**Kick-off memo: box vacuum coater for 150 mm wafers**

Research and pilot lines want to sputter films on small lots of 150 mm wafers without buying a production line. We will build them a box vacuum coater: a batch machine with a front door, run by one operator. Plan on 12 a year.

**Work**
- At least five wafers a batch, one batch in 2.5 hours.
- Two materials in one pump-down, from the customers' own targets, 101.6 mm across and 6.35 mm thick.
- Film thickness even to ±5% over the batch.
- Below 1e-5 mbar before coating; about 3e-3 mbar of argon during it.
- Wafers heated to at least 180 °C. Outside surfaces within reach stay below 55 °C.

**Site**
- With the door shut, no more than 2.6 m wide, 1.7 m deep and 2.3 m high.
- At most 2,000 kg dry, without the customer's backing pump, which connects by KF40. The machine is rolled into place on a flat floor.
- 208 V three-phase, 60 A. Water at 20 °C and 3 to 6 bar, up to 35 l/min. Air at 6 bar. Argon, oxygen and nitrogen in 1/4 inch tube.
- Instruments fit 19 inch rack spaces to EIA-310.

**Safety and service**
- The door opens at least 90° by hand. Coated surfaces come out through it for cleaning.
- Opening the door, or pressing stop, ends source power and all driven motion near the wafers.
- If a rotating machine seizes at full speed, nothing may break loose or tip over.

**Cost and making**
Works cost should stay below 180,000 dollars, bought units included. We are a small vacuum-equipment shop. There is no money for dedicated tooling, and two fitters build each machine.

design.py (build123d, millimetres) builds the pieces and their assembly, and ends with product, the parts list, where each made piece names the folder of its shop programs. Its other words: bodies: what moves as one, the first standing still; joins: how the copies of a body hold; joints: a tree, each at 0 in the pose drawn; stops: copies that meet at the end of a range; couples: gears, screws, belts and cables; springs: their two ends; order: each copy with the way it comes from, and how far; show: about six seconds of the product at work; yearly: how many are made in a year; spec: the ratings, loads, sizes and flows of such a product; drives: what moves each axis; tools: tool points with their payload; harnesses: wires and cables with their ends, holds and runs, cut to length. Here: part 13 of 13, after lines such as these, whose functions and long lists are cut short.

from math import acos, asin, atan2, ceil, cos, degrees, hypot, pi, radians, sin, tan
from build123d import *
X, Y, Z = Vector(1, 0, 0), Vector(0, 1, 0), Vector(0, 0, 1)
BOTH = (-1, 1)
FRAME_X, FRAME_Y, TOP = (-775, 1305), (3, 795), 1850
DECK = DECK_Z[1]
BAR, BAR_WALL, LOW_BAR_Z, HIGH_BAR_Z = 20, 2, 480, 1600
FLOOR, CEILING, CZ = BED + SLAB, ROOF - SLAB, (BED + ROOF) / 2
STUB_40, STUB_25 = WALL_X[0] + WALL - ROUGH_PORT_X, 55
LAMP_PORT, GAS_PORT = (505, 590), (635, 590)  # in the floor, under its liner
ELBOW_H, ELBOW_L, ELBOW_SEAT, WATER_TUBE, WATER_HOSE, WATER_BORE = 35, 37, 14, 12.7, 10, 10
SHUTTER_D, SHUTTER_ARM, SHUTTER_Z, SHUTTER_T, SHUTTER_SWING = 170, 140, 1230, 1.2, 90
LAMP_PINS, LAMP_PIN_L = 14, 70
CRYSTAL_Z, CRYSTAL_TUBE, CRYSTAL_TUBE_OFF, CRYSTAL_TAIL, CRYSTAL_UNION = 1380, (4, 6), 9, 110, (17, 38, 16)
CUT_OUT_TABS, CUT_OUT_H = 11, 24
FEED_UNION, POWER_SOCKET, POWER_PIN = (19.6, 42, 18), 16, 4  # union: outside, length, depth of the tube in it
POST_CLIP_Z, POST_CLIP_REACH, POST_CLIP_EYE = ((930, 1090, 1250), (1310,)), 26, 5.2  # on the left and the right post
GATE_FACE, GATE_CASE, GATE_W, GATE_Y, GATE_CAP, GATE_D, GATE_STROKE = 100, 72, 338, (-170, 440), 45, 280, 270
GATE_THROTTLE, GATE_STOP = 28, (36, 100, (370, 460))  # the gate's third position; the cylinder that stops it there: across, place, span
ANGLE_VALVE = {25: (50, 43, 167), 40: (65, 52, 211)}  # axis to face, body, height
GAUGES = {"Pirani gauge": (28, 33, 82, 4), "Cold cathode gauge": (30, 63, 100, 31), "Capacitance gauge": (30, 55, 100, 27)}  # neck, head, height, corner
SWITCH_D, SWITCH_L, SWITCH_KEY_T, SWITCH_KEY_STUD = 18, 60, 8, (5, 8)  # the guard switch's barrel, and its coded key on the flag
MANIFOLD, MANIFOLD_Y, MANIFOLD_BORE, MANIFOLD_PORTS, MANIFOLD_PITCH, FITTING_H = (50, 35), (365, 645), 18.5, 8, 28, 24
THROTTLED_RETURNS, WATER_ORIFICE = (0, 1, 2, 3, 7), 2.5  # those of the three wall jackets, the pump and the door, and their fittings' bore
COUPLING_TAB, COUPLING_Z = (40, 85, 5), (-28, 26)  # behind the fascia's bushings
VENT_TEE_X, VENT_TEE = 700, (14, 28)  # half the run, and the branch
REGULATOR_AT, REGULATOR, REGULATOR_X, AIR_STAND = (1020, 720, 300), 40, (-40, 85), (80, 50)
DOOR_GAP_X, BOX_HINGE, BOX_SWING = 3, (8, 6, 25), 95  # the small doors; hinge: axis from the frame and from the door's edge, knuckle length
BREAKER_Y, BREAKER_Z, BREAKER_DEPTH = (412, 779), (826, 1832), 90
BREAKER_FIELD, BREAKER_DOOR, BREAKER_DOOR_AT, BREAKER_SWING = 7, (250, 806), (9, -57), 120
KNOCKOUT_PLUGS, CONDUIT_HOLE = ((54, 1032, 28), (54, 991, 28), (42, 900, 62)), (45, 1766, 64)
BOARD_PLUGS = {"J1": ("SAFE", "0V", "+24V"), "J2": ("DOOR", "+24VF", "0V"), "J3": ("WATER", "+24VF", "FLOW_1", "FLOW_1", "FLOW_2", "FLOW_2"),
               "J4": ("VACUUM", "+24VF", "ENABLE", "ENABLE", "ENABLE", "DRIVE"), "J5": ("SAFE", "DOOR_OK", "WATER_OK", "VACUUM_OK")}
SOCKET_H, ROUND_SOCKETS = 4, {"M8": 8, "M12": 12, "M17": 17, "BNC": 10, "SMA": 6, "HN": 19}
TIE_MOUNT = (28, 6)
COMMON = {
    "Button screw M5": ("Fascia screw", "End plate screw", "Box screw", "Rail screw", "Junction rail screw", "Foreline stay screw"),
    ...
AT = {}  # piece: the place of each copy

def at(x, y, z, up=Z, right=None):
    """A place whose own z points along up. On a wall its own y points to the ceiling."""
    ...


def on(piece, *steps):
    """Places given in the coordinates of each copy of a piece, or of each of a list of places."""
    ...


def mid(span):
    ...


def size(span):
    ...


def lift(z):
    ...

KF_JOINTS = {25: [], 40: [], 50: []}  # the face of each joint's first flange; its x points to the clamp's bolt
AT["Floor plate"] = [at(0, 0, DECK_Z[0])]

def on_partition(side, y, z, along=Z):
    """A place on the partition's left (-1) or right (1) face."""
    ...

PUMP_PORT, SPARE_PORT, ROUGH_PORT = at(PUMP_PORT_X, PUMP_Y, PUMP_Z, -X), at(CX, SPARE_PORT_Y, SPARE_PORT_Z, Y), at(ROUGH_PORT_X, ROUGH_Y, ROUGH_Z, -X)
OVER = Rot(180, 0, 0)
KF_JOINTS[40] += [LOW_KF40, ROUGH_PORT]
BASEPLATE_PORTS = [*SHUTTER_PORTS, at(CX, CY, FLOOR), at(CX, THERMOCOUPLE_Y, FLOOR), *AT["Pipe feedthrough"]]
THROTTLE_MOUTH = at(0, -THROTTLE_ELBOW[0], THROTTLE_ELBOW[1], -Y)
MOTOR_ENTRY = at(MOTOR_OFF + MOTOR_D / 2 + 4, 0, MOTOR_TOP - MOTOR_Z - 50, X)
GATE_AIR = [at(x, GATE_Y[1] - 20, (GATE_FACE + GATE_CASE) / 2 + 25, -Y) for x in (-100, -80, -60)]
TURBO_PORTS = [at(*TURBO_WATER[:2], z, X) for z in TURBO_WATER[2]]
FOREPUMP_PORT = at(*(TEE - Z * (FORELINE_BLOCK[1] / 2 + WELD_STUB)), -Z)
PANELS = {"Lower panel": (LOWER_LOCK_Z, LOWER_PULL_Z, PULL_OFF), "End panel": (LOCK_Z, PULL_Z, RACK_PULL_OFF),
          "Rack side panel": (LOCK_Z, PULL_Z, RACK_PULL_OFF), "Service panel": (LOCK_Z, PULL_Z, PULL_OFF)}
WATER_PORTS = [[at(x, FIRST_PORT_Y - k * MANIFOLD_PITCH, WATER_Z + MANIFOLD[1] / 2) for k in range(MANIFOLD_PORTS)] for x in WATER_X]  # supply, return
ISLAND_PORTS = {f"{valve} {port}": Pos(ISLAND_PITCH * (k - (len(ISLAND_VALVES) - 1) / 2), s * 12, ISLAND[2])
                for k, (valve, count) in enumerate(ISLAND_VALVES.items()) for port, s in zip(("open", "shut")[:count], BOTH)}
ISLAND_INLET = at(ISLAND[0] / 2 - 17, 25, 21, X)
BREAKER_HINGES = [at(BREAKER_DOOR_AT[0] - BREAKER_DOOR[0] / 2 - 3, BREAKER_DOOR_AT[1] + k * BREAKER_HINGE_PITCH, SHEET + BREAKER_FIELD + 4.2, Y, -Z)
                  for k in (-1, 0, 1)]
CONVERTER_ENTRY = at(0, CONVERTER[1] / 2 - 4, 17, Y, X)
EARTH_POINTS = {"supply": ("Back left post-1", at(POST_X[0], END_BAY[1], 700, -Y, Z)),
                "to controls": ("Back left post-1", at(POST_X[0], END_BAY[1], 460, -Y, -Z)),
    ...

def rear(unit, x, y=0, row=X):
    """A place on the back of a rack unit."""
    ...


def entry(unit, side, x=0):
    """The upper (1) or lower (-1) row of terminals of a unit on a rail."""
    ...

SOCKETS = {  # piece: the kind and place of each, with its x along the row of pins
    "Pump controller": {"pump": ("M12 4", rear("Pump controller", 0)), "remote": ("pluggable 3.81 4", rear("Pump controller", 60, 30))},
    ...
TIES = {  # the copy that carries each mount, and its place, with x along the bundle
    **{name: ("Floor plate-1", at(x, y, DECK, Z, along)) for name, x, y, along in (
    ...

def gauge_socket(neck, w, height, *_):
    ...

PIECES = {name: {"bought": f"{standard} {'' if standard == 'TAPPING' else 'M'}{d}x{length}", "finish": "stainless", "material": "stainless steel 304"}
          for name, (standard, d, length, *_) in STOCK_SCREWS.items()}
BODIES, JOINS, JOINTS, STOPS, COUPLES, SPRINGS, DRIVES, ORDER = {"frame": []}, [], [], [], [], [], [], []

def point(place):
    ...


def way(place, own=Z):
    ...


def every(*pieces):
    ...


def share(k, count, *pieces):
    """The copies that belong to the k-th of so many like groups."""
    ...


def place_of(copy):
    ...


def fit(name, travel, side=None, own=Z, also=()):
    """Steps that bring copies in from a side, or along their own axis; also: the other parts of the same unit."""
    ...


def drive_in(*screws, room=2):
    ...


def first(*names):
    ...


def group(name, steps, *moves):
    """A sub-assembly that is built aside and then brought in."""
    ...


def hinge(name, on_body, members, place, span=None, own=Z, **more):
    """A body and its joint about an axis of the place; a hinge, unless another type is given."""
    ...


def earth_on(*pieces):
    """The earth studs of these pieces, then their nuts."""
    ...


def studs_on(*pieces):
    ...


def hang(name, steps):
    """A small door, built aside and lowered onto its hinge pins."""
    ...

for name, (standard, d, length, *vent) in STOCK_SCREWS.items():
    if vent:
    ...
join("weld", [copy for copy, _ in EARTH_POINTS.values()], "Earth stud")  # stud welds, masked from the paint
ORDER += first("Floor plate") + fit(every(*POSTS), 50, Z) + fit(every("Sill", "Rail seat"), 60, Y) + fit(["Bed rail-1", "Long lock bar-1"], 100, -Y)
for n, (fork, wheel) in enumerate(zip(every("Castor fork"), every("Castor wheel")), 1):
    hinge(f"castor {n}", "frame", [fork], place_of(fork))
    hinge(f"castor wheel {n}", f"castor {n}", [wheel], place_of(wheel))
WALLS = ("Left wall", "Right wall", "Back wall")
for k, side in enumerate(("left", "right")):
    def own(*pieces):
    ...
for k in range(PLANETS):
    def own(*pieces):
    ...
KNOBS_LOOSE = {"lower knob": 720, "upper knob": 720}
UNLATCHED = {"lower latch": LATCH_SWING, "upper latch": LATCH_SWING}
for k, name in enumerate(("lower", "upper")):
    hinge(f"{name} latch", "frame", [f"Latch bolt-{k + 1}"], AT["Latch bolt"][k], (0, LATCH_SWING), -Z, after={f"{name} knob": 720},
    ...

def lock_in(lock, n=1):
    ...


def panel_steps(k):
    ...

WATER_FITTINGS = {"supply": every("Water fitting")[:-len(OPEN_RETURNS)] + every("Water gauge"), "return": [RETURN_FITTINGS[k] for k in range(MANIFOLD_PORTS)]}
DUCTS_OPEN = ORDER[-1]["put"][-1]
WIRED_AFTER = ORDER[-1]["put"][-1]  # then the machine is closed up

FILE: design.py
for k, panel in enumerate(list(PANELS)[:3]):
    ORDER += group(panel.lower(), panel_steps(k)[:-1], Vector(way(AT[panel][0])) * 60) + fit(f"Panel lock cam-{k + 1}", 60, own=-Z)
ORDER += hang("rack door", first("Rack door") + fit(share(0, 2, "Box hinge leaf"), 30, X) + studs_on("Rack door") + lock_in("Rack latch"))
ORDER += fit("Junction cover", 20) + fit("Breaker cover", 30, also=["Breaker door", "Breaker latch"]) + fit(every("Small hole seal", "Large hole seal"), 20)
ORDER += fit("Conduit hanger", 20, Y) + drive_in("Cover screw") + fit("Type plate", 10)
ORDER += hang("control door", first("Control door") + fit(share(1, 2, "Box hinge leaf"), 30, X) + studs_on("Control door") + fit("Control window", 30, X)
              + lock_in("Box latch"))
hinge("breaker door", "frame", every("Breaker door", "Breaker latch"), AT["Breaker door"][0] * BREAKER_HINGES[0], (0, BREAKER_SWING), -Z, holds_by="hand")
hinge("control door", "frame", every("Control door", "Control window", "Box latch barrel", "Box latch nut") + earth_on("Control door")
      + share(1, 2, "Box hinge leaf"), AT["Box hinge pin"][2], (0, BOX_SWING), -Z, after={"box latch": 90}, holds_by="hand")
hinge("box latch", "control door", every("Box latch plug", "Box latch cam"), AT["Box latch plug"][0], (0, 90),
      holds_by=every("Box latch barrel", "Box latch plug"))
STOPS += [{"joint": "control door", "at": BOX_SWING, "between": ["Box hinge leaf-3", "Box hinge pin-3"]},
          {"joint": "breaker door", "at": BREAKER_SWING, "between": ["Breaker door-1", "Breaker cover-1"]}]


# ---- Hoses and cables
# Supplies: 208 V three-phase, 60 A, through the load centre's conduit hole to its main breaker; 24 V 5 A from the control supply;
#   cooling water 3 to 6 bar, 30 l/min at the water bulkheads; argon, oxygen and nitrogen at the gas bulkheads;
#   air 6 bar through the service bushing to the regulator.
# Load                                     Drive or input                                                  Harness
# magnetrons, 2 x 800 V 4 A                20 A breakers 5, 6; contactors 1, 2; magnetron supplies         Feeders, Source power; a coax each
# lamps, 2 x 208 V 4.8 A                   15 A breaker 7; contactor 3; lamp relay; thermal cut-out        Feeders, Source power, Lamps
# turbopump, 208 V 3.6 A                   10 A breaker 1; its own drive; pump controller                  Auxiliary power, Turbopump
# carrier motor, 90 V 0.9 A                10 A breaker 2; safety relay 2; speed controller                Auxiliary power, Carrier motor
# control supply                           10 A breaker 3                                                  Auxiliary power, Control power
# digital modules 1 to 3, 1.1 A            control supply                                                  Control power
# analogue modules 5 to 7, 0.5 A           isolating converter                                             Interlock, Analogue supply
# gas and water valves                     module 3                                                        Field
# valve island, 0.3 A                      safety relay 1; module 4                                        Control power, Field
# shutters' dump valve, 0.05 A             safety relay 2                                                  Field
# shutter and gate switches                module 2, controller                                            Field
# flow controllers; foreline gauge         module 5; controller                                            Field
# magnetron supplies, rack instruments     modules 6, 7                                                    Rack
# gauges; thermocouple                     gauge display; both heater controllers                          Pirani gauge, Gauges; Sensors
# crystal                                  oscillator; thickness monitor                                   Crystal lead; Sensors
# stop button                              safety relay 1                                                  Rack
# door switch, two channels                safety relay 2, which is fed through safety relay 1             Field, Interlock
# door relay, flow switches, vacuum relay  interlock board, which reports to module 1                      Field, Rack, Interlock
# The contactors' coils are fed through safety relay, door, water and vacuum; that of the lamps also through heater switch, limit controller and cut-out.
# Water counts as good only while the switch on the common return and those in both magnetrons' own returns are all made.
# The left magnetron's water goes on through the heater and the right one's through the carrier's feedthrough, so those switches guard them too.
# These two loops are long and narrow; orifices in the returns of the jackets, the pump and the door keep their share of the water for them.
# Safety relay 2 breaks both poles of the carrier's supply when the door opens or the stop button is pressed; the board drops its enable as well.
# As that supply drops, a relay in the speed controller switches the motor onto its braking resistor: 90 V / 100 ohm = 0.9 A.
# The contact of safety relay 2 that feeds the door relay also holds the shutters' dump valve; without current it lets out their air.
# The stop button also stops the turbopump, and shuts all air-driven valves.
HARNESSES = []
# By the end of a net's name; other control wires are violet
COLOURS = {"L1": "black", "L2": "red", "L3": "blue", "PE": "green-yellow", "+24V": "brown", "0V": "white"}
CORES = ("brown", "white", "blue", "black", "grey", "pink", "green", "red")


def end(copy, place=Pos(), by="fitting", **more):
    place = place_of(copy) * place
    return {**({} if by == "open" else {"on": copy}), "by": by, "at": point(place), "out": way(place),
            **({} if by in ("open", "fitting") else {"row": way(place, X)}), **more}


def plug(copy, name=None, **more):
    """The end in a unit's socket: the named one, or its first."""
    choice = SOCKETS[copy.rpartition("-")[0]]
    kind, place = choice[name or next(iter(choice))]
    return end(copy, place * lift(SOCKET_H), kind, keyed="labelled", **more)


def terminals(copy, place, pitch=6):
    """A row of screw terminals; on a rail unit, 1 and -1 stand for its upper and lower row."""
    return end(copy, entry(copy.rpartition("-")[0], place) if isinstance(place, int) else place, "ferrule", pitch=pitch)


def header(ref):
    return {"board": "Interlock board-1", "ref": ref, "keyed": "coding pins"}


def wires(gauge, amps, a, b, *nets):
    """Wires from pin a and the pins after it to pin b and those after it."""
    def pin(first, k):
        name, _, n = first.partition(".")
        return f"{name}.{int(n or 1) + k}"

    return [[net, pin(a, k), pin(b, k), f"{gauge} {COLOURS.get(net.rpartition('_')[2], 'violet')}", *[amps] * (net != "PE")] for k, net in enumerate(nets)]


def cable(kind, d, amps, a, b, *nets):
    """The nets are those of b's pins, None where one is free; at a they follow each other from the given pin."""
    name, _, n = a.partition(".")
    used = [(k, net) for k, net in enumerate(nets) if net]
    cores = [[net, str(int(n or 1) + count), str(k + 1), "green-yellow" if net == "PE" else CORES[k], amps] for count, (k, net) in enumerate(used)]
    return {"kind": kind, "d": d, "from": name, "to": b, **({"cores": cores} if cores else {"amps": amps})}


def loom(name, ends, runs, *, wires=(), cables=(), forks=None, holds=None, d=10, thin=(), after=WIRED_AFTER, **style):
    """A harness of about d across, and half that at the thin ties. Its runs name ends, ties and forks (place, way),
    with the free length and the fitter's points between them."""
    holds = (holds or {}) | {fork: {"at": list(where), "along": list(along)} for fork, (where, along) in (forks or {}).items()}
    for mount, (tie, (_, place)) in zip(every("Tie mount"), TIES.items()):
        if any(tie in run for run in runs):
            holds[tie] = {"tie": mount, "at": point(place * lift(TIE_MOUNT[1] + d / (4 if tie in thin else 2))), "along": way(place, X)}
    runs = [{"via": [list(stop) if isinstance(stop, tuple) else stop for stop in run], **style} for run in runs]
    HARNESSES.append({"name": name, **({"after": after} if after else {}), "ends": ends, "holds": holds, "runs": runs, "wires": list(wires),
                      "cables": list(cables)})


def coil(centre, u, v, turns, step):
    """Points of a loose coil with the half axes u and v, from the end of u; it moves on by step a turn."""
    return [tuple(map(round, Vector(centre) + u * cos(k * pi / 3) + v * sin(k * pi / 3) + step * k / 6)) for k in range(6 * turns + 1)]


# ---- Hoses
def hoses(name, outside, lines, runs, **more):
    """Hoses that are tied together. Each line has a colour and two ends, which the runs call by its name and "in" or "out"."""
    ends = {f"{line} {side}": item for line, (_, *pair) in lines.items() for side, item in zip(("in", "out"), pair)}
    cables = [{"kind": f"{colour} PU hose {outside}x{outside - 2}", "d": outside, "from": f"{line} in", "to": f"{line} out"}
              for line, (colour, *_) in lines.items()]
    loom(name, ends, runs, cables=cables, **{"d": outside, **more})


def hose(name, colour, outside, a, b, *run):
    hoses(name, outside, {"hose": (colour, a, b)}, [("hose in", *run, "hose out")])


def water(name, colour, *ends_and_run):
    hose(name, colour, WATER_HOSE, *ends_and_run)


COLD, WARM = ([end(copy, lift(FITTING_H)) for copy in fittings] for fittings in WATER_FITTINGS.values())
ELBOW_ENDS = [end(copy, at(ELBOW_L, 0, ELBOW_H, X)) for copy in every("Wall elbow")]
TEE_ENDS = [end("Wall tee-1", at(s * ELBOW_L, 0, ELBOW_H, X * s)) for s in BOTH]
CATHODE_ENDS, HEATER_ENDS, CARTRIDGE_ENDS = ([end(copy, lift(FEED_UNION[1])) for copy in every(union)] for union in COMMON["Water union"])
CRYSTAL_ENDS = [end(copy, lift(CRYSTAL_UNION[1])) for copy in every("Crystal union")]
PUMP_ENDS = [end("Turbopump foot-1", port) for port in TURBO_PORTS]
DOOR_ENDS = [end(copy, lift(COUPLING_Z[1])) for copy in every("Door coupling")]  # the two hoses from here to the door are plugged in on site
water("Jacket supply", "black", COLD[0], TEE_ENDS[1], 745, (720, 608, 490), (600, 635, 550), (370, 660, 640), "back supply", 195, (328, 672, 900),
      (330, 692, 945))
water("Left jacket supply", "white", TEE_ENDS[0], ELBOW_ENDS[0], 195, (135, 662, 958))
water("Back jacket return", "black", WARM[0], ELBOW_ENDS[4], 475, (895, 640, 580), "back return", 420, (912, 676, 960), "back jacket", 350)
water("Right jacket supply", "black", COLD[1], ELBOW_ENDS[2], 460, (900, 555, 540), "right supply", 210)
water("Right jacket return", "black", WARM[1], ELBOW_ENDS[3], 425, (940, 525, 530), "right return", 600, (1024, 420, 960), "right jacket", 355)

water("Left magnetron supply", "white", COLD[3], CATHODE_ENDS[0], 735, (640, 440, 460), (380, 260, 490))
water("Heater supply", "grey", CATHODE_ENDS[1], HEATER_ENDS[0], 540, (355, 250, 500), (420, 425, 500))
water("Heater return", "grey", WARM[4], HEATER_ENDS[1], 310, (790, 474, 535))
water("Crystal supply", "white", COLD[4], CRYSTAL_ENDS[0], 500, (660, 330, 470))
water("Crystal return", "grey", WARM[5], CRYSTAL_ENDS[1], 525, (720, 300, 510))
water("Right magnetron supply", "white", COLD[5], CATHODE_ENDS[2], 400, (795, 330, 480))
hoses("Feedthrough water", WATER_HOSE, {"supply": ("white", CATHODE_ENDS[3], CARTRIDGE_ENDS[0]), "return": ("white", WARM[6], CARTRIDGE_ENDS[1])},
      [("supply in", 500, (870, 232, 520), (1000, 285, 540), "drive water 1"), ("return in", 425, (900, 410, 510), (1015, 330, 590), "drive water 1"),
       ("drive water 1", 525, "drive water 2", 368, "drive water 3", 405, (1020, 290, 1720), "drive water 4"),
       ("drive water 4", 202, "supply out"), ("drive water 4", 202, "return out")], d=20, cover="ties")
water("Door supply", "grey", COLD[6], DOOR_ENDS[0], 1000, (830, 390, 465), (950, 260, 490), (1044, 150, 632), (1190, 160, 860), (1226, 145, 960))
water("Door return", "blue", WARM[7], DOOR_ENDS[1], 1005, (900, 360, 430), (975, 230, 480), (1050, 112, 650), (1240, 85, 860), "door hose 1", 394,
      "door hose 2", 450, (1190, 140, 1660), (1105, 140, 1755))
hoses("Pump bay water", WATER_HOSE,
      {"cold": ("black", COLD[2], PUMP_ENDS[0]), "warm": ("black", WARM[3], PUMP_ENDS[1]), "jacket": ("black", WARM[2], ELBOW_ENDS[1])},
      [("cold in", 615, (735, 530, 420), (670, 450, 340), (600, 300, 175), "water 1"),
       ("warm in", 710, (790, 502, 450), (680, 440, 365), (612, 290, 185), "water 1"),
       ("jacket in", 735, (780, 530, 465), (665, 465, 370), (592, 305, 195), "water 1"),
       ("water 1", 322, "water 2", 850, (20, 200, 280), (0, 140, 620), (0, 105, 750), "water 3"),
       ("water 3", 575, (-120, 110, 970), (-350, 185, 980), "cold out"), ("water 3", 650, (-120, 100, 955), (-420, 180, 965), "warm out"),
       ("water 3", 444, "water 4", 280, (50, 80, 1430), "jacket out")],
      d=22, thin=("water 4",), cover="ties")
AIR = {name: end("Valve island-1", port) for name, port in ISLAND_PORTS.items()}
GATE_ENDS = [end("Gate valve actuator-1", port) for port in GATE_AIR]
VALVE_ENDS = [end(copy, lift(ANGLE_VALVE[40][2])) for copy in every("Angle valve actuator")]
SHUTTER_ENDS = [end(copy, THROTTLE_MOUTH) for copy in every("Air throttle")]
hoses("Pump bay air", 6, {"open": ("white", AIR["gate open"], GATE_ENDS[1]), "shut": ("white", AIR["gate shut"], GATE_ENDS[0]),
                          "throttle": ("black", AIR["throttle open"], GATE_ENDS[2]),
                          "roughing": ("white", AIR["roughing open"], VALVE_ENDS[0]), "foreline": ("white", AIR["foreline open"], VALVE_ENDS[1])},
      [("open in", 565, (-175, 745, 320), (-170, 705, 400), (-185, 630, 405), (-235, 525, 385), "valves 1"),
       ("shut in", 610, (-150, 755, 330), (-150, 715, 420), (-165, 640, 425), (-220, 530, 395), "valves 1"),
       ("throttle in", 425, (-195, 670, 310), (-215, 590, 360), "valves 1"),
       ("roughing in", 390, (-200, 650, 290), (-225, 575, 340), "valves 1"), ("foreline in", 360, (-208, 630, 275), (-238, 560, 322), "valves 1"),
       ("valves 1", 260, "valves 2", 935, (-183, 402, 820), (-205, 455, 1220), "gate body"),
       ("gate body", 118, "open out"), ("gate body", 115, "shut out"), ("gate body", 125, "throttle out"),
       ("valves 2", 515, (-185, 420, 810), (-235, 430, 885), (-340, 455, 895), (-362, 500, 884), "roughing out"),
       ("valves 2", 855, (-185, 382, 815), (-300, 375, 930), (-600, 380, 970), (-665, 335, 980), "foreline out")], d=14, cover="ties")
hoses("Shutter air", 6, {line: ("grey", AIR[line], load) for line, load in zip(("left open", "left shut", "right open", "right shut"), SHUTTER_ENDS)},
      [("left open in", 500, (-180, 540, 290), (-90, 380, 190), "shutters 1"), ("left shut in", 480, (-155, 540, 290), (-75, 390, 190), "shutters 1"),
       ("right open in", 460, (-180, 530, 268), (-90, 380, 175), "shutters 1"), ("right shut in", 435, (-155, 530, 268), (-75, 390, 175), "shutters 1"),
       ("shutters 1", 343, "shutters 2", 263, "shutters 3"),
       ("shutters 2", 565, (470, 360, 250), (400, 376, 500), "left open out"), ("shutters 2", 565, (470, 342, 250), (400, 344, 500), "left shut out"),
       ("shutters 3", 650, (820, 330, 220), (885, 345, 450), "right open out"),
       ("shutters 3", 650, (820, 315, 220), (885, 328, 450), "right shut out")], d=14, cover="ties")
hose("Vent valve air", "black", 6, AIR["vent open"], end("Vent valve-1", lift(ANGLE_VALVE[25][2])), 795, (-100, 660, 480), (150, 725, 665),
     "vent 1", 263, "vent 2", 475, (628, 725, 810), (632, 722, 970), (665, 730, 1045))
hose("Vent nitrogen", "black", 6, end("Vent tee-1", lift(VENT_TEE[1])), end("Vent adapter-1", lift(30)), 370, (700, 690, 610))
hose("Air inlet", "black", 8, end("Service bushing-1", at(-15, -38, 5, -Z), "open"), end("Air regulator-1", at(REGULATOR_X[1], 0, 0, X)), 535, (920, 760, 525),
     (1110, 760, 470), (1170, 735, 350))
hose("Air supply", "black", 8, end("Air regulator-1", at(REGULATOR_X[0], 0, 0, -X)), end("Valve island-1", ISLAND_INLET),
     510, (915, 700, 260), (810, 675, 205), (690, 620, 175), "air 1", 444, "air 2", 350, (-20, 525, 170), (-125, 505, 155))


# ---- Earth straps
def stud(name):
    copy = every("Earth stud")[list(EARTH_POINTS).index(name)]
    return end(copy, at(0, 0, 1, X), "ring M6", row=way(place_of(copy)))


def earth_bar(x, side=-1):
    return terminals("Breaker bus-1", at(x, side * 320, 15, Y * side, X), 9)


def strap(name, mm2, a, b, run, **more):
    loom(name, {"a": a, "b": b}, [run], wires=wires(f"{mm2} mm2 flex", 0, "a", "b", "PE"), **more)


strap("Supply earth", 10, stud("supply"), earth_bar(-25), ("a", 395, (-750, 741, 770), (-745, 715, 825), (-735, 650, 875), (-780, 630, 896), (-805, 622, 930),
    "b"))
strap("Chamber earth", 10, stud("to chamber"), stud("chamber"), ("a", 225, (215, 350, 680), "b"))
strap("Rack earth", 10, stud("to rack"), stud("rack"), ("a", 250, (-690, -50, 205), (-630, -100, 145), "b"))
strap("Junction box earth", 6, stud("to junction"), stud("junction"), ("a", 395, (-745, 90, 930), (-735, 190, 865), (-780, 211, 858), (-840, 240, 850), "b"))
strap("Control box earth", 4, stud("to controls"), stud("controls"), ("a", 410, (-740, 722, 310), (-780, 716, 266), (-850, 700, 225), "b"))
strap("End plate earth", 6, stud("to end plate"), stud("end plate"), ("a", 185, "b"))
strap("Rack door earth", 4, stud("to rack door"), stud("rack door"), ("a", 230, (-745, -85, 1280), "b"), after=None)
strap("Control door earth", 4, stud("to control door"), stud("control door"), ("a", 215, (-950, 725, 430), "b"), after=None)


# ---- Power
def phases(circuit, count=3):
    return [f"{circuit}_L{n + 1}" for n in range(count)]


def breaker(n):
    side = BOTH[n > 4]
    return terminals(f"Branch breaker-{n}", at(side * 38, 0, 20, X * side), 19)


loom("Mains", {"conduit": end("Breaker box-1", at(25 - size(BREAKER_Y) / 2, CONDUIT_HOLE[1] - mid(BREAKER_Z), CONDUIT_HOLE[0], X), "open"),
               "main": terminals("Main breaker-1", at(0, 60, 20, Y), 35), "earth": earth_bar(85, 1)},
     [("conduit", 77, "fork"), ("fork", 210, (-826, 600, 1735), "main"), ("fork", 260, (-805, 540, 1750), "earth")], forks={"fork": ((-823, 680, 1766), -Y)},
     wires=wires("16 mm2 600 V", 45, "conduit", "main", *phases("MAINS")) + wires("16 mm2 600 V", 0, "conduit.4", "earth", "PE"))
loom("Feeders", {**{f"Q{n}": breaker(n) for n in (5, 6, 7)}, **{f"K{n}": terminals(f"Contactor-{n}", 1, 12) for n in (1, 2, 3)}, "earth": earth_bar(70),
                 "PE": terminals("Earth terminal-1", 1)},
     [("Q5", 250, (-828, 438, 1380), "right gutter 1"), ("Q6", 190, (-828, 445, 1330), "right gutter 1"), ("Q7", 135, (-828, 450, 1285), "right gutter 1"),
      ("right gutter 1", 111, "right gutter 2", 215, (-835, 485, 1025), "foot"), ("earth", 78, "foot"),
      ("foot", 255, (-815, 553, 897), (-770, 555, 889), (-730, 520, 885), "feeders", 355, (-730, 370, 870), (-770, 335, 867), (-820, 345, 872),
       (-845, 385, 930), "junction"),
      ("junction", 120, (-845, 370, 1055), "K1"), ("junction", 185, (-860, 365, 1065), (-850, 315, 1062), "K2"),
      ("junction", 240, (-830, 365, 1068), (-840, 270, 1066), "K3"), ("junction", 290, (-812, 360, 1050), (-805, 210, 1045), "PE")],
     forks={"foot": ((-838, 545, 950), -Z)}, d=14, cover="spiral",
     wires=[*(wire for n in (1, 2) for wire in wires("4 mm2 600 V", 16, f"Q{n + 4}", f"K{n}", *phases(f"FEED{n}"))),
            *wires("2.5 mm2 600 V", 9.6, "Q7", "K3", *phases("FEED3", 2)), *wires("6 mm2 600 V", 0, "earth", "PE", "PE")])
loom("Source power", {**{f"K{n}": terminals(f"Contactor-{n}", -1, 12) for n in (1, 2, 3)}, "relay": terminals("Lamp relay-1", -1, 10),
                      "PE": terminals("Earth terminal-1", -1, 8),
                      **{f"G{n}": terminals(f"Magnetron supply-{n}", rear("Magnetron supply", 160), 12) for n in (1, 2)}, "heater": plug("Lamp feedthrough-1")},
     [("K1", 130, (-850, 320, 890), "fork"), ("K2", 85, (-850, 285, 895), "fork"), ("K3", 82, (-870, 262, 900), "fork"),
      ("relay", 140, (-880, 235, 900), (-880, 265, 885), "fork"), ("PE", 155, (-815, 215, 905), (-830, 265, 895), "fork"),
      ("fork", 285, (-810, 213, 872), (-765, 211, 870), (-725, 195, 820), "sources", 190, (-730, 130, 660), "rack"),
      ("rack", 280, (-700, -5, 602), (-695, -55, 572), (-670, -115, 538), "G1"), ("rack", 250, (-690, -60, 672), (-670, -112, 707), "G2"),
      ("sources", 840, (-720, 140, 665), (-600, 90, 650), "lamps", 510, (110, 140, 660), (171, 380, 680), "bearer", 475, (250, 570, 640), (465, 590, 560),
       "heater")],
     forks={"fork": ((-850, 240, 878), -Y), "rack": ((-700, 40, 645), -Y)}, d=15, cover="spiral",
     wires=[*(wire for n in (1, 2) for wire in wires("4 mm2 600 V", 16, f"K{n}", f"G{n}", *phases(f"SOURCE{n}"))
              + wires("4 mm2 600 V", 0, f"PE.{n}", f"G{n}.4", "PE")),
            *(wire for pins in (("K3.1", "relay.1", "RELAY_L1"), ("relay.2", "heater.1", "LAMP_L1"), ("K3.2", "heater.2", "LAMP_L2"),
                                ("PE.3", "heater.4", "PE")) for wire in wires("2.5 mm2 600 V", 9.6, *pins))])
loom("Lamps", {"pins": end("Lamp feedthrough-1", lift(-LAMP_PIN_L) * OVER, "screw", pitch=LAMP_PINS),
               **{f"E{n + 1}": end(f"Lamp holder-{n + 1}", at(BOTH[n % 2] * 9, 0, 16, X * BOTH[n % 2]), "screw") for n in range(4)}},
     [("pins", 225, (500, 588, 808), (436, 535, 808), (432, 525, 850), "clip 1", 160, "clip 2", 160, "clip 3"),
      ("clip 3", 335, (436, 525, 1278), (708, 525, 1282), "clip 4", 160, (716, 523, 1340), (779, 495, 1345), (779, 491, 1377), "E4", 66, (774, 469, 1380), "E2"),
      ("clip 3", 205, (420, 520, 1325), (365, 493, 1345), (365, 491, 1377), "E3", 66, (370, 469, 1380), "E1")],
     holds={f"clip {k + 1}": {"by": copy, "at": point(place_of(copy) * Pos(POST_CLIP_REACH, 0)), "along": list(Z)}
            for k, copy in enumerate(every("Post clip"))}, dressed=True, after="Vent adapter-1",
     wires=[wire for n, (near, far) in enumerate((("E4", "E2"), ("E3", "E1")), 1)
            for wire in wires("2.5 mm2 PTFE", 9.6, f"pins.{n}", near, f"LAMP_L{n}") + wires("2.5 mm2 PTFE", 4.8, near, far, f"LAMP_L{n}")])
loom("Auxiliary power", {**{f"Q{n}": breaker(n) for n in (1, 2, 3)}, "earth": earth_bar(-62), "pump": plug("Turbopump drive-1"),
                         "carrier": terminals("Speed controller-1", rear("Speed controller", 22, 24)),
                         "control": terminals("Control supply-1", -1, 8), "guard": terminals("Safety relay-2", at(0, -15, 110, Z, Y))},
     [("Q1", 265, (-828, 750, 1380), "left gutter 1"), ("Q2", 205, (-828, 742, 1330), "left gutter 1"), ("Q3", 150, (-828, 735, 1285), "left gutter 1"),
      ("left gutter 1", 111, "left gutter 2", 215, (-830, 710, 1025), "foot"), ("earth", 75, "foot"),
      ("foot", 250, (-810, 642, 888), (-770, 640, 884), (-745, 650, 840), "mains 1", 355, "mains 2", 312, (-735, 705, 320), (-780, 716, 280), (-850, 712, 290),
       "box"), ("box", 76, "control"), ("box", 245, (-935, 665, 385), (-970, 625, 440), "guard"),
      ("foot", 365, (-810, 632, 886), (-770, 630, 884), (-740, 580, 930), "mains 3", 255, (-730, 470, 1190), "pump"),
      ("mains 3", 440, "mains 4", 435, (-760, 400, 1690), "mains 5", 830, (-680, 60, 1720), (-400, -90, 1720), (-170, -150, 1690), "carrier")],
     forks={"foot": ((-830, 650, 945), -Z), "box": ((-872, 700, 335), Z)}, cover="spiral",
     wires=[wire for n, (load, to, amps) in enumerate((("pump", "pump", 3.6), ("carrier", "guard", 0.6), ("control", "control", 0.8)), 1)
            for wire in wires("1.5 mm2 600 V", amps, f"Q{n}", to, *phases(load.upper(), 2)) + wires("1.5 mm2 600 V", 0, f"earth.{n}", f"{load}.3", "PE")]
     + wires("1.5 mm2 600 V", 0.6, "guard.3", "carrier", *phases("GUARDED", 2)))


def cathode_ends(n):
    shell = "M17 1"
    return {"a": plug(f"Magnetron supply-{n}", "output", amps=15) | {"by": shell}, "b": end(f"Power socket-{n}", lift(18), shell, amps=15)}


CATHODE_CABLE = [cable("RG-400 coax", 5, 4, "a", "b")]
loom("Left cathode", cathode_ends(1), [("a", 1055, (-715, -160, 545), (-690, 20, 590), (-500, 85, 615), "left coax", 405, (220, 70, 630), (315, 85, 665), "b")],
     cables=CATHODE_CABLE, d=5)
loom("Right cathode", cathode_ends(2),
     [("a", 1015, (-705, -160, 682), (-695, -55, 680), (-655, 25, 655), (-500, 75, 590), "right coax", 455, (220, 55, 610), "bed rail 1", 283, "bed rail 2",
       185, (790, 62, 675), (818, 100, 685), "b")], cables=CATHODE_CABLE, d=5)
loom("Carrier motor", {"a": end("Motor case-1", MOTOR_ENTRY, "lead"), "b": terminals("Speed controller-1", rear("Speed controller", 0, -10))},
     [("a", 142, "gearbox", 325, (648, 212, 1800), (640, 175, 1755), (590, 105, 1715), "roof 1", 242, "roof 2", 705, (-50, 85, 1710), (-180, -60, 1680), "b")],
     d=6, cables=[cable("3x0.75 cable", 6, 0.9, "a", "b", "M+", "M-", "PE")])


# ---- Control
def module(n):
    return plug(f"Controller module-{n}")


def gauge_plug(gauge, n=1):
    return end(f"{gauge}-{n}", gauge_socket(*GAUGES[gauge]), "D-sub 9", row=list(Y), keyed="labelled")


def gauge_cable(a, b, d=5.3):
    return cable("4x0.25 screened cable", d, 0.1, a, b, "+24V", "0V", b.upper(), f"{b.upper()}_0V")


def module_feeds(*numbers):
    return {f"M{n}": terminals(f"Controller module-{n}", 1) for n in numbers}


def chained(amps, prefix, *stops):
    """A supply pair that loops from each stop to the next, in twin ferrules."""
    return [wire for a, b in zip(stops, stops[1:]) for wire in wires("0.75 mm2", amps, a, b, prefix + "+24V", prefix + "0V")]


def bridges(*numbers):
    return [(f"M{a}", MODULE_BRIDGE, f"M{b}") for a, b in zip(numbers, numbers[1:])]


MODULE_BRIDGE = 70
CONVERTER_IN, CONVERTER_OUT = (terminals("Converter-1", CONVERTER_ENTRY * Pos(s * 10, 0)) for s in BOTH)
loom("Control power", {"supply": terminals("Control supply-1", 1, 8), "safety": terminals("Safety relay-1", 1), "PLC": plug("Controller-1", "supply"),
                       **{f"X{n}": terminals(f"Terminal group-{n}", 1) for n in (1, 2, 3, 4)},
                       **module_feeds(1, 2, 3, 4)},
     [("supply", 85, (-838, 686, 560), "duct 1"), ("PLC", 80, (-838, 706, 600), "duct 1"), ("duct 1", 70, "duct 2", 85, "duct 3", 65, "duct 4"),
      ("safety", 100, (-838, 626, 558), "duct 2"),
      ("duct 2", 105, (-816, 566, 563), "X1"), ("duct 3", 105, (-816, 486, 563), "X2"), ("duct 4", 105, (-816, 426, 563), "X3"),
      ("duct 4", 165, (-816, 385, 583), (-816, 366, 563), "X4"),
      ("duct 1", 210, (-815, 730, 585), (-825, 762, 630), "digital", 250, (-850, 720, 775), (-870, 630, 778), "M1"), *bridges(1, 2, 3),
      ("digital", 375, (-835, 720, 780), (-840, 580, 790), (-868, 505, 785), "M4")],
     forks={f"duct {n}": ((-820, y, 583), -Y) for n, y in enumerate((660, 595, 515, 455), 1)}, d=5, after=DUCTS_OPEN,
     wires=[wire for pin, net in enumerate(("+24V", "0V"), 1)
            for n, (load, amps) in enumerate(((f"supply.{pin}", 5), (f"PLC.{pin}", 0.5), (f"safety.{pin}", 1.1), (f"X{pin + 2}", 1.5), (f"M1.{pin}", 1.1)), 1)
            for wire in wires("0.75 mm2", amps, f"X{pin}.{n}", load, net)]
     + chained(1.1, "", "M1", "M2", "M3") + wires("0.75 mm2", 0.3, "safety.3", "M4.1", "SAFE_AIR") + wires("0.75 mm2", 0.3, "X2.6", "M4.2", "0V"))
loom("Interlock", {"J1": header("J1"), "safety": terminals("Safety relay-1", -1), "X1": terminals("Terminal group-1", -1),
                   "X2": terminals("Terminal group-2", -1), "converter": CONVERTER_IN, "J2": header("J2"), "guard": terminals("Safety relay-2", -1, 5)},
     [("safety", 140, (-838, 626, 398), "duct 1", 65, "duct 2", 125, (-835, 466, 353), (-850, 490, 325), "J1"), ("X1", 85, (-816, 566, 392), "duct 1"),
      ("X2", 90, (-816, 506, 392), "duct 2"), ("guard", 130, (-838, 606, 398), "duct 1"), ("duct 2", 135, (-835, 446, 353), (-852, 462, 328), "J2"),
      ("duct 2", 350, (-818, 310, 375), (-812, 283, 405), (-825, 277, 448), (-855, 276, 445), "converter")],
     forks={f"duct {n}": ((-820, y, 373), -Y) for n, y in enumerate((545, 485), 1)}, after=DUCTS_OPEN,
     wires=wires("0.75 mm2", 0.7, "safety", "J1.1", "SAFE") + wires("0.75 mm2", 0.2, "X2", "J1.2", "0V") + wires("0.75 mm2", 0.2, "X1", "J1.3", "+24V")
     + wires("0.75 mm2", 0.6, "X1.2", "converter.1", "+24V") + wires("0.75 mm2", 0.6, "X2.2", "converter.2", "0V")
     + [wire for pins in (("safety", "guard.1", "SAFE"), ("X2.3", "guard.2", "0V"), ("J2", "guard.3", "DOOR", "+24VF")) for wire in wires("0.75 mm2", 0.2, *pins)])
loom("Analogue supply", {"converter": CONVERTER_OUT, **module_feeds(5, 6, 7)},
     [("converter", 140, "analogue 1", 152, "analogue 2", 195, (-872, 290, 765), (-872, 345, 778), "M7"), *bridges(7, 6, 5)], d=5,
     wires=chained(0.5, "ANALOGUE_", "converter", "M7", "M6", "M5"))
loom("Field", {**{f"M{n}": module(n) for n in (1, 2, 3, 4, 5)}, "PLC": plug("Controller-1", "gate"), **{ref: header(ref) for ref in ("J3", "J5")},
               "island": plug("Valve island-1"), "gate": plug("Gate valve actuator-1"),
               "foreline in": plug("Controller-1", "foreline"), "foreline": gauge_plug("Pirani gauge", 2),
               "left": plug("Actuator case-1"), "right": plug("Actuator case-2"),
               **{name: plug(copy) for name, copy in zip(("argon_stop", "oxygen_stop", "purge"), every("Gas valve"))},
               "water": plug("Water valve-1"), "flow": plug("Flow switch-1"),
               "left flow": plug("Source flow switch-1"), "right flow": plug("Source flow switch-2"),
               "door": end("Door switch-1", lift(-SWITCH_L) * OVER, "M12 4"), "guard": terminals("Safety relay-2", at(0, 15, 110, Z, Y)),
               **{gas: end(copy, lift(128), "D-sub 9", keyed="labelled") for gas, copy in zip(("argon", "oxygen"), every("Flow controller"))}},
     [("PLC", 280, (-935, 645, 625), (-915, 570, 545), "fan"), ("foreline in", 330, (-950, 645, 660), (-930, 575, 545), "fan"), ("M1", 175, "fan"),
      ("M2", 150, "fan"), ("M3", 145, "fan"), ("M4", 155, "fan"), ("M5", 175, "fan"),
      ("fan", 115, "lid 1", 120, "foot"), ("guard", 220, (-965, 595, 510), (-925, 545, 530), "fan"), ("J3", 220, (-895, 470, 312), "foot"),
      ("lid 1", 235, (-895, 490, 290), (-880, 445, 252), "J5"), ("post 1", 450, (-40, 715, 470), (-140, 652, 590), "foreline"),
      ("foot", 555, (-855, 655, 272), (-780, 661, 273), (-690, 675, 250), (-570, 722, 165), "floor 1", 205, (-340, 705, 150), "floor 2", 280, (-270, 490, 150),
       "floor 3", 295, (-30, 520, 150), "floor 4"),
      ("floor 2", 250, (-285, 515, 170), (-230, 487, 172), "island"),
      ("floor 4", 380, (40, 735, 200), (150, 752, 305), "argon_stop"), ("floor 4", 365, (45, 712, 200), (150, 688, 305), "oxygen_stop"),
      ("floor 4", 215, (0, 722, 200), "post 1", 650, "post 2", 715, "post 3"),
      ("post 1", 458, (-20, 690, 450), (-76, 540, 570), "purge"), ("post 3", 395, (0, 690, 1715), (5, 480, 1718), "gate"),
      ("post 3", 590, (0, 680, 1770), "cross rail", 685, (100, 150, 1780), (500, 135, 1755), "door"),
      ("floor 3", 385, "floor 5", 385, "floor 6", 295, (670, 500, 150), "floor 7"), ("floor 5", 515, (310, 420, 200), (323, 365, 420), "left"),
      ("floor 6", 590, (740, 365, 190), (821, 355, 400), "right"),
      ("floor 5", 580, (340, 510, 180), (360, 640, 380), (352, 715, 400), "argon"),
      ("floor 5", 495, (325, 515, 180), (345, 610, 360), (348, 665, 385), "oxygen"),
      ("floor 7", 205, (715, 740, 146), (765, 753, 155), "water"), ("floor 7", 290, (720, 725, 146), (840, 750, 160), "flow"),
      ("floor 6", 290, "floor 8"), ("floor 8", 425, (1010, 430, 200), (1000, 485, 340), "left flow"),
      ("floor 8", 405, (1005, 405, 200), (995, 430, 340), "right flow")],
     forks={"fan": ((-880, 530, 480), -Z), "foot": ((-890, 590, 285), Vector(0, 1, -0.4))}, d=18,
     thin=("floor 4", "floor 6", "floor 7", "floor 8", "post 1", "post 2", "post 3", "cross rail"), cover="ties",
     wires=wires("0.5 mm2", 0.05, "guard.5", "island.9", "DOOR"),  # the shutters' dump valve
     cables=[*(cable("grey 4x0.25 cable", 4.6, 0.05, a, b, "+24V", f"{b.upper()}_OPEN", "0V", f"{b.upper()}_SHUT")
               for a, b in (("PLC", "gate"), ("M2", "left"), ("M2.5", "right"))),
             cable("grey 8x0.25 cable", 6.3, 0.3, "M4", "island", "GATE_VALVE", "ROUGHING_VALVE", "FORELINE_VALVE", "VENT_VALVE", "LEFT_SHUTTER",
                   "RIGHT_SHUTTER", "THROTTLE_VALVE", "0V"),
             *(cable("grey 2x0.5 cable", 5, 0.35, f"M3.{2 * k + 1}", b, f"{b.upper()}_VALVE", None, "0V")
               for k, b in enumerate(("argon_stop", "oxygen_stop", "purge", "water"))),
             *(cable("grey 4x0.25 screened cable", 5.3, 0.2, a, b, None, f"{b.upper()}_FLOW", f"{b.upper()}_SET", "0V", None, None, "+24V")
               for a, b in (("M5", "argon"), ("M5.5", "oxygen"))),
             *({**cable("grey 2x0.5 cable", 5, 0.03, "J3", b),
                "cores": [[BOARD_PLUGS["J3"][n - 1], str(n), str(k + 1), CORES[k], 0.03] for k, n in enumerate(pins)]}
               for b, pins in (("flow", (2, 3)), ("left flow", (4, 5)), ("right flow", (6, 1)))),
             cable("grey 4x0.25 cable", 4.6, 0.01, "M1", "J5", *BOARD_PLUGS["J5"]),
             gauge_cable("foreline in", "foreline"),
             cable("grey 4x0.34 cable", 4.8, 0.05, "guard", "door", "SAFE", "DOOR_A", "0V", "DOOR_B")])
RACK_UNITS = {"pump": "Pump controller-1", "gauges": "Gauge display-1", "monitor": "Thickness monitor-1", "heat": "Heater controller-1",
              "limit": "Heater controller-2"}
loom("Rack", {"M6": module(6), "M7": module(7), "J4": header("J4"), "X3": terminals("Terminal group-3", -1), "X4": terminals("Terminal group-4", -1),
              "safety": terminals("Safety relay-1", at(0, -15, 110, Z, Y)),
              **{f"K{n}": terminals(f"Contactor-{n}", at(0, -15, 95), 12) for n in (1, 2, 3)}, "relay": terminals("Lamp relay-1", at(0, -15, 95), 8),
              **{name: plug(copy, "remote")
                 for name, copy in (RACK_UNITS | {"speed": "Speed controller-1", "G1": "Magnetron supply-1", "G2": "Magnetron supply-2"}).items()},
              "lamp": terminals("Heater lamp-1", rear("Heater lamp", 0)), "switch": terminals("Heater switch-1", rear("Heater switch", 0)),
              **{f"tab {n}": end("Lamp cut-out-1", at(s * CUT_OUT_TABS / 2, 0, CUT_OUT_H, Z, Y), "spade 6.3") for n, s in enumerate(BOTH, 1)},
              "stop": terminals("Stop button body-1", lift(-48) * OVER, 4.5)},
     [("M6", 115, "fan"), ("M7", 115, "fan"), ("fan", 145, "lid 2"), ("X3", 105, (-840, 415, 412), "lid 2"), ("X4", 95, (-840, 378, 412), "lid 2"),
      ("lid 2", 205, (-890, 425, 290), "foot"), ("J4", 170, (-865, 430, 305), "foot"),
      ("safety", 365, (-945, 620, 440), (-950, 480, 350), (-920, 470, 280), "foot"),
      ("foot", 410, (-850, 600, 270), (-780, 606, 273), (-710, 560, 273), "control 1", 260, (-755, 310, 295), "control 2"),
      ("control 2", 355, "control 3", 315, (-740, 273, 835), (-780, 273, 864), (-870, 273, 856), "coils"), ("coils", 105, (-908, 325, 935), "K1"),
      ("coils", 80, (-908, 292, 940), "K2"), ("coils", 80, (-908, 254, 940), "K3"), ("coils", 100, (-908, 225, 935), "relay"),
      ("control 2", 450, (-740, 200, 490), (-700, 30, 530), "rack 1", 250, "rack 2", 250, "rack 3", 550, "rack 4", 425, (-640, -16, 1780), "rack top"),
      ("rack 1", 510, (-735, -70, 720), (-745, -220, 640), (-710, -325, 565), "G1"),
      ("rack 1", 500, (-735, -70, 760), (-735, -260, 762), (-705, -330, 737), "G2"), ("rack 2", 620, (-660, -90, 950), (-430, -300, 985), "shelf"),
      ("shelf", 235, (-170, -400, 945), "heat"), ("shelf", 200, (-170, -330, 945), "limit"), ("shelf", 275, (-140, -260, 935), "lamp"),
      ("shelf", 300, (-150, -260, 890), "switch"), ("rack 3", 395, (-680, -80, 1180), (-580, -200, 1085), "monitor"),
      ("rack top", 480, (-290, -90, 1760), (-230, -200, 1590), "gauges"), ("rack top", 405, (-260, -80, 1770), (-170, -190, 1700), "speed"),
      ("rack top", 475, (-300, -100, 1775), (-260, -310, 1670), "pump"), ("rack top", 595, (-270, -100, 1795), (-130, -400, 1808), "stop"),
      ("rack top", 685, (-220, 10, 1785), (-60, 100, 1755), (110, 150, 1722), "roof 3"),
      ("roof 3", 305, (400, 212, 1728), "tab 1"), ("roof 3", 300, (400, 198, 1728), "tab 2")],
     forks={"fan": ((-878, 390, 510), -Z), "foot": ((-900, 520, 270), Y), "coils": ((-906, 273, 900), Z)}, d=16,
     thin=("control 3", "shelf", "rack 3", "rack 4", "rack top", "roof 3"), cover="ties",
     wires=[*(wire for n, unit in enumerate(RACK_UNITS, 1) for wire in wires("0.5 mm2", 0.3, f"X3.{n}", f"{unit}.1", "+24V")
              + wires("0.5 mm2", 0.3, f"X4.{n}", f"{unit}.2", "0V")),
            *(wire for n, load in enumerate(("K1", "K2", "K3", "lamp", "speed"), 6) for wire in wires("0.5 mm2", 0.25, f"X4.{n}", f"{load}.2", "0V")),
            *(wire for pins in (("safety", "stop", "S11", "S12", "S21", "S22"), ("J4", "gauges.3", "VACUUM", "+24VF"), ("J4.3", "K1", "ENABLE"),
                                ("J4.4", "K2", "ENABLE"), ("J4.5", "switch", "ENABLE"), ("J4.6", "speed", "DRIVE"),
                                ("switch.2", "limit.3", "HEAT_ON"), ("limit.4", "tab 1", "LIMIT_OK"), ("tab 2", "lamp", "HEAT_OK"),
                                ("lamp", "K3", "HEAT_OK"), ("heat.3", "relay", "RELAY+", "RELAY-"),
                                ("M7", "safety.5", "PUMP_CALL"), ("safety.6", "pump.3", "PUMP_START"), ("M7.2", "pump.4", "AT_SPEED"),
                                ("M7.3", "gauges.5", "PRESSURE", "PRESSURE_0V"), ("M7.5", "monitor.3", "FILM_DONE"))
              for wire in wires("0.5 mm2", 0.25, *pins))],
     cables=[cable("grey 4x0.25 screened cable", 5.3, 0.02, f"M6.{4 * n - 3}", f"G{n}", *(f"SOURCE{n}_{net}" for net in ("ON", "SET", "POWER", "0V")))
             for n in (1, 2)])
# The backing pump stands apart; the cable for its starter lies coiled on the floor plate.
loom("Backing pump", {"a": plug("Controller-1", "backing pump"), "b": end("Floor plate-1", at(-610, FRAME_Y[1] + 5, 62, -Y), "open")},
     [("a", 180, (-932, 715, 650), (-905, 755, 615), "starter 1", 172, "starter 2", 460, (-870, 735, 300), (-780, 724, 273), (-690, 690, 200), "floor coil",
       2430, *coil((-560, 600, DECK + 9), X * -95, Y * -95, 4, Z * 9)[1:-2], (-605, 750, 182), "b")], d=6.4,
     cables=[cable("2x0.75 cable", 6.4, 0.2, "a", "b", "BACKING_PUMP", "0V")])


# ---- Instruments
def gauge_ends(**gauges):
    return {key: item for name, gauge in gauges.items() for key, item in ((f"{name} in", plug("Gauge display-1", gauge)), (name, gauge_plug(gauge)))}


SPARE_COIL = on_partition(-1, 385, 340) * lift(10)
loom("Turbopump", {"a": plug("Pump controller-1", "pump"), "b": plug("Turbopump foot-1")},
     [("a", 1280, (-400, -300, 1500), (-420, 20, 1200), (-260, 130, 880), "spare 1", 420, (-325, 250, 490), "spare 2",
       2155, *coil(SPARE_COIL.position, Vector(way(SPARE_COIL, X)) * 105, Y * 105, 3, Vector(way(SPARE_COIL)) * 9)[1:-1], "spare 3", 955, (-330, 260, 790),
       (-600, 225, 890), (-725, 228, 1110), "b")], d=6,
     cables=[cable("4x0.25 screened cable", 6, 0.3, "a", "b", "+24V", "D+", "0V", "D-")])
loom("Pirani gauge", gauge_ends(pirani="Pirani gauge"),
     [("pirani in", 1300, (-220, -50, 1560), (-50, 90, 1500), (-10, 300, 1420), (0, 500, 1330), (55, 690, 1430), "tie", 2950,
       *coil((150, 785, 1450), Z * 130, X * 95, 3, Y * -12)[1:], (280, 740, 1400), (375, 749, 1050), "pirani")],
     holds={"tie": {"tie": "Long lock bar-2", "at": [150, 785, HIGH_BAR_Z - BAR / 2 - 4], "along": list(X)}}, cables=[gauge_cable("pirani in", "pirani", 7)])
loom("Gauges", gauge_ends(cathode="Cold cathode gauge", capacitance="Capacitance gauge"),
     [("cathode in", 450, (-235, -90, 1562), (-150, 50, 1560), "gauges 1"), ("capacitance in", 505, (-255, -100, 1562), (-160, 58, 1560), "gauges 1"),
      ("gauges 1", 940, (60, 150, 1550), (45, 620, 1450), (38, 750, 1320), "gauges 2"),
      ("gauges 2", 610, (110, 770, 1070), (410, 770, 1040), "cathode"), ("gauges 2", 710, (110, 780, 1060), (500, 775, 1030), "capacitance")],
     cover="ties", cables=[gauge_cable(f"{name} in", name) for name in ("cathode", "capacitance")])
loom("Crystal lead", {"oscillator": plug("Crystal oscillator-1", "crystal"), "crystal": plug("Crystal sensor-1")}, [("oscillator", 120, "crystal")],
     cables=[cable("RG-174 coax", 2.8, 0.01, "oscillator", "crystal")])
loom("Sensors", {"monitor": plug("Thickness monitor-1", "crystal"), "oscillator": plug("Crystal oscillator-1", "monitor"),
                 "probe": end("Thermocouple-1", lift(-66) * OVER, "screw", pitch=4),
                 **{name: end(RACK_UNITS[name], rear("Heater controller", 0, -12), "screw", pitch=6) for name in ("heat", "limit")}},
     [("monitor", 565, (-570, -70, 1050), (-500, 10, 1000), (-330, 20, 860), "rack"), ("heat", 600, (-200, -380, 880), (-270, -60, 850), "rack"),
      ("limit", 500, (-190, -300, 880), (-260, -60, 845), "rack"),
      ("rack", 440, (-200, 60, 570), "sensors", 520, (250, 120, 560), "fork"), ("fork", 220, (555, 295, 625), "oscillator"),
      ("fork", 305, (555, 380, 630), "probe")],
     forks={"rack": ((-280, 20, 760), -Z), "fork": ((470, 210, 590), X)}, d=7, cover="ties",
     cables=[cable("RG-174 coax", 2.8, 0.01, "monitor", "oscillator"),
             *(cable("green 2x0.22 type K thermocouple cable", 3.6, 0.001, a, b, f"{b.upper()}_K+", f"{b.upper()}_K-")
               for a, b in (("probe", "heat"), ("probe.3", "limit")))])


# ---- Ratings
# Coating: the wafers pass 287 over the targets at up to 30 rpm; each planet turns 119 / 47 times on the carrier in one round.
# Sputtering: a 4 inch target clamped on foil bears about 1.5 kW, and each supply is limited to that. 4 l/min run at 0.9 m/s in the cathode's
#   channel; its wall then stands 30 K over the water, and the target 50 K over its seat.
# Pumping: with the gate open some 1100 of the pump's 1900 l/s reach the chamber. Throttled, it leaves a crescent of 36 cm2 and about 150 l/s:
#   25 sccm of argon give 3e-3 mbar, and 85 sccm the 1e-2 mbar at which the magnetrons strike.
# Rotor crash: 16 kN m put 32 kN on each shear bolt (130 MPa), and 8.6 kN on each gate bolt, which has 25 of thread in the valve.
#   The shear bolts are tightened to 300 N m, 75 kN, on their washers. Each floor anchor takes 13 kN.
# Foreline: the evacuated hose pulls with 160 N, which the stay takes in the partition's plane.
# Shutters: 0.0052 kg m2 each. Throttled to 90 degrees in 0.5 s they arrive with 0.026 J, unthrottled with 0.10 J; the cushions take 0.12 J.
# Heater: 23% of the 2 kW fall on the wafers, and 7% stay in the reflector (27% when tarnished), whose rim then stands at 90 C at most.
#   Were the pane to throw back all 2 kW, the rim would reach 270 C and the water rise by 7 K.
# Carrier's feedthrough: with the carrier at 220 C some 40 W come up its shaft, and its jacket holds the seal under 45 C.
# Frame: the front bed rail's ends take 0.9 kN m on the castors (79 MPa, 157 at 2 g), and 0.7 kN m on the feet with the door open.
# Standing: with the door open the centre of mass lies 350 behind the line from the front right foot to the rack's.
# Air load: 75 kN on the door, whose O-ring is squeezed 23% when the flanges meet; under 60 MPa of bending in the flat walls.
# Door: it is drawn pumped down. Vented and latched it stands 0.8 out all round, with the links turned 0.5 degree and the O-ring squeezed 11%.
# Cooling: 30 l/min carry 12 kW at a rise of 6 K. At the regulator's 3 bar the door's skin has 55 MPa of hoop stress, and 100 MPa at its welds.
def flow(medium, bar, inlet, outlet, clear_bore):
    return {"of": medium, "bar": bar, "in": point(inlet), "out": point(outlet), "bore": clear_bore}


ELBOW_MOUTH = at(ELBOW_L - 2, 0, ELBOW_H)

JACKET_MOUTHS, CATHODE_MOUTHS = on(AT["Wall elbow"][:4] + AT["Wall tee"] + AT["Wall elbow"][4:], ELBOW_MOUTH), on("Feed union", lift(FEED_UNION[1] - 2))
FLOWS = [flow("water", 3, *JACKET_MOUTHS[k:k + 2], 6) for k in (0, 2, 4)] + [flow("water", 3, *CATHODE_MOUTHS[k:k + 2], 5) for k in (0, 2)]
FLOWS += [flow("water", 3, *on(union, lift(FEED_UNION[1] - 2)), clear_bore) for union, clear_bore in (("Heater union", 5), ("Cartridge union", 4))]
FLOWS += [flow("water", 3, AT["Door inlet"][0] * lift(10), AT["Door elbow"][2] * ELBOW_MOUTH, 4)]
FLOWS += [flow("water", 3, place * lift(25), ports[0] * lift(20), clear_bore)
          for place, ports, clear_bore in zip(AT["Water bulkhead"], WATER_PORTS, (6, WATER_ORIFICE))]
FLOWS += [flow("nitrogen", 1.2, AT["Gas bulkhead"][2] * lift(25), AT["Vent tee"][0] * lift(VENT_TEE[1] - 2), 3)]
FLOWS += [flow(gas, 2, place * lift(25), at(*GAS_PORT, FLOOR - 3), 3) for gas, place in zip(("argon", "oxygen"), AT["Gas bulkhead"])]
FLOWS += [flow("vacuum", 1, ROUGH_PORT * lift(5 - STUB_40), FOREPUMP_PORT * lift(-5), 35)]

product = {
    "name": "Box vacuum coater",
    "yearly": 12,
    "pieces": PIECES,
    "bodies": BODIES,
    "joins": JOINS,
    "joints": JOINTS,
    "stops": STOPS,
    "couples": COUPLES,
    "springs": SPRINGS,
    "drives": DRIVES,
    "tools": [{"on": copy, "at": point(place_of(copy)), "payload_kg": 0.5} for copy in every("Wafer ring")],
    "harnesses": HARNESSES,
    "order": ORDER,
    "show": [{"move": {"gate": GATE_STROKE, "pump rotor": 1800}, "seconds": 0.7}, {"move": {"gate": GATE_THROTTLE, "pump rotor": 2880}, "seconds": 0.5},
             {"move": {"gate": 0, "pump rotor": 3600, **KNOBS_LOOSE}, "seconds": 0.5},
             {"move": UNLATCHED, "seconds": 0.4}, {"move": {"door": 100}, "seconds": 1.4},
             {"move": {"left shutter": SHUTTER_SWING, "right shutter": SHUTTER_SWING}, "seconds": 0.7},
             {"move": {"carrier": 360}, "seconds": 3, "steady": True}],
    "spec": {
        "grams": 1550000,  # an estimate: dry, without the backing pump
        "volts": 208, "watts": 16000, "mbar": 1e-6, "wafer": 150, "rpm": 30, "bar": 3,
        "hot": dict.fromkeys(every("Lamp"), 600),
        "flows": FLOWS,
        "vacuum": every("Chamber floor", "Chamber roof", *WALLS, "Chamber flange", "Door flange", "Door shell", "Door end"),
        "mates": [["Pump port flange-1", "ISO-K400 flange"], ["Reducer flange-1", "ISO-F250 flange"], ["Spare port-1", "ISO-K250 flange"],
                  ["Large stub-2", "KF40 flange"], ["Weld flange-2", "KF40 flange"], ["Small stub-1", "KF25 flange"],
                  *[[copy, "KF50 flange", point(port), way(port)] for copy, port in zip(every("Door stub"), KF_JOINTS[50])],
                  ["Heater panel-1", "rack 19"], ["Wafer ring-1", "wafer pocket 150", point(AT["Wafer"][0]), list(Z)],
                  ["Cathode-1", "gun seat 101.6", point(AT["Cathode"][0]), list(Z)],
                  ["Chamber floor-1", "baseplate hole 26", point(BASEPLATE_PORTS[2]), list(Z)]],
    },
}
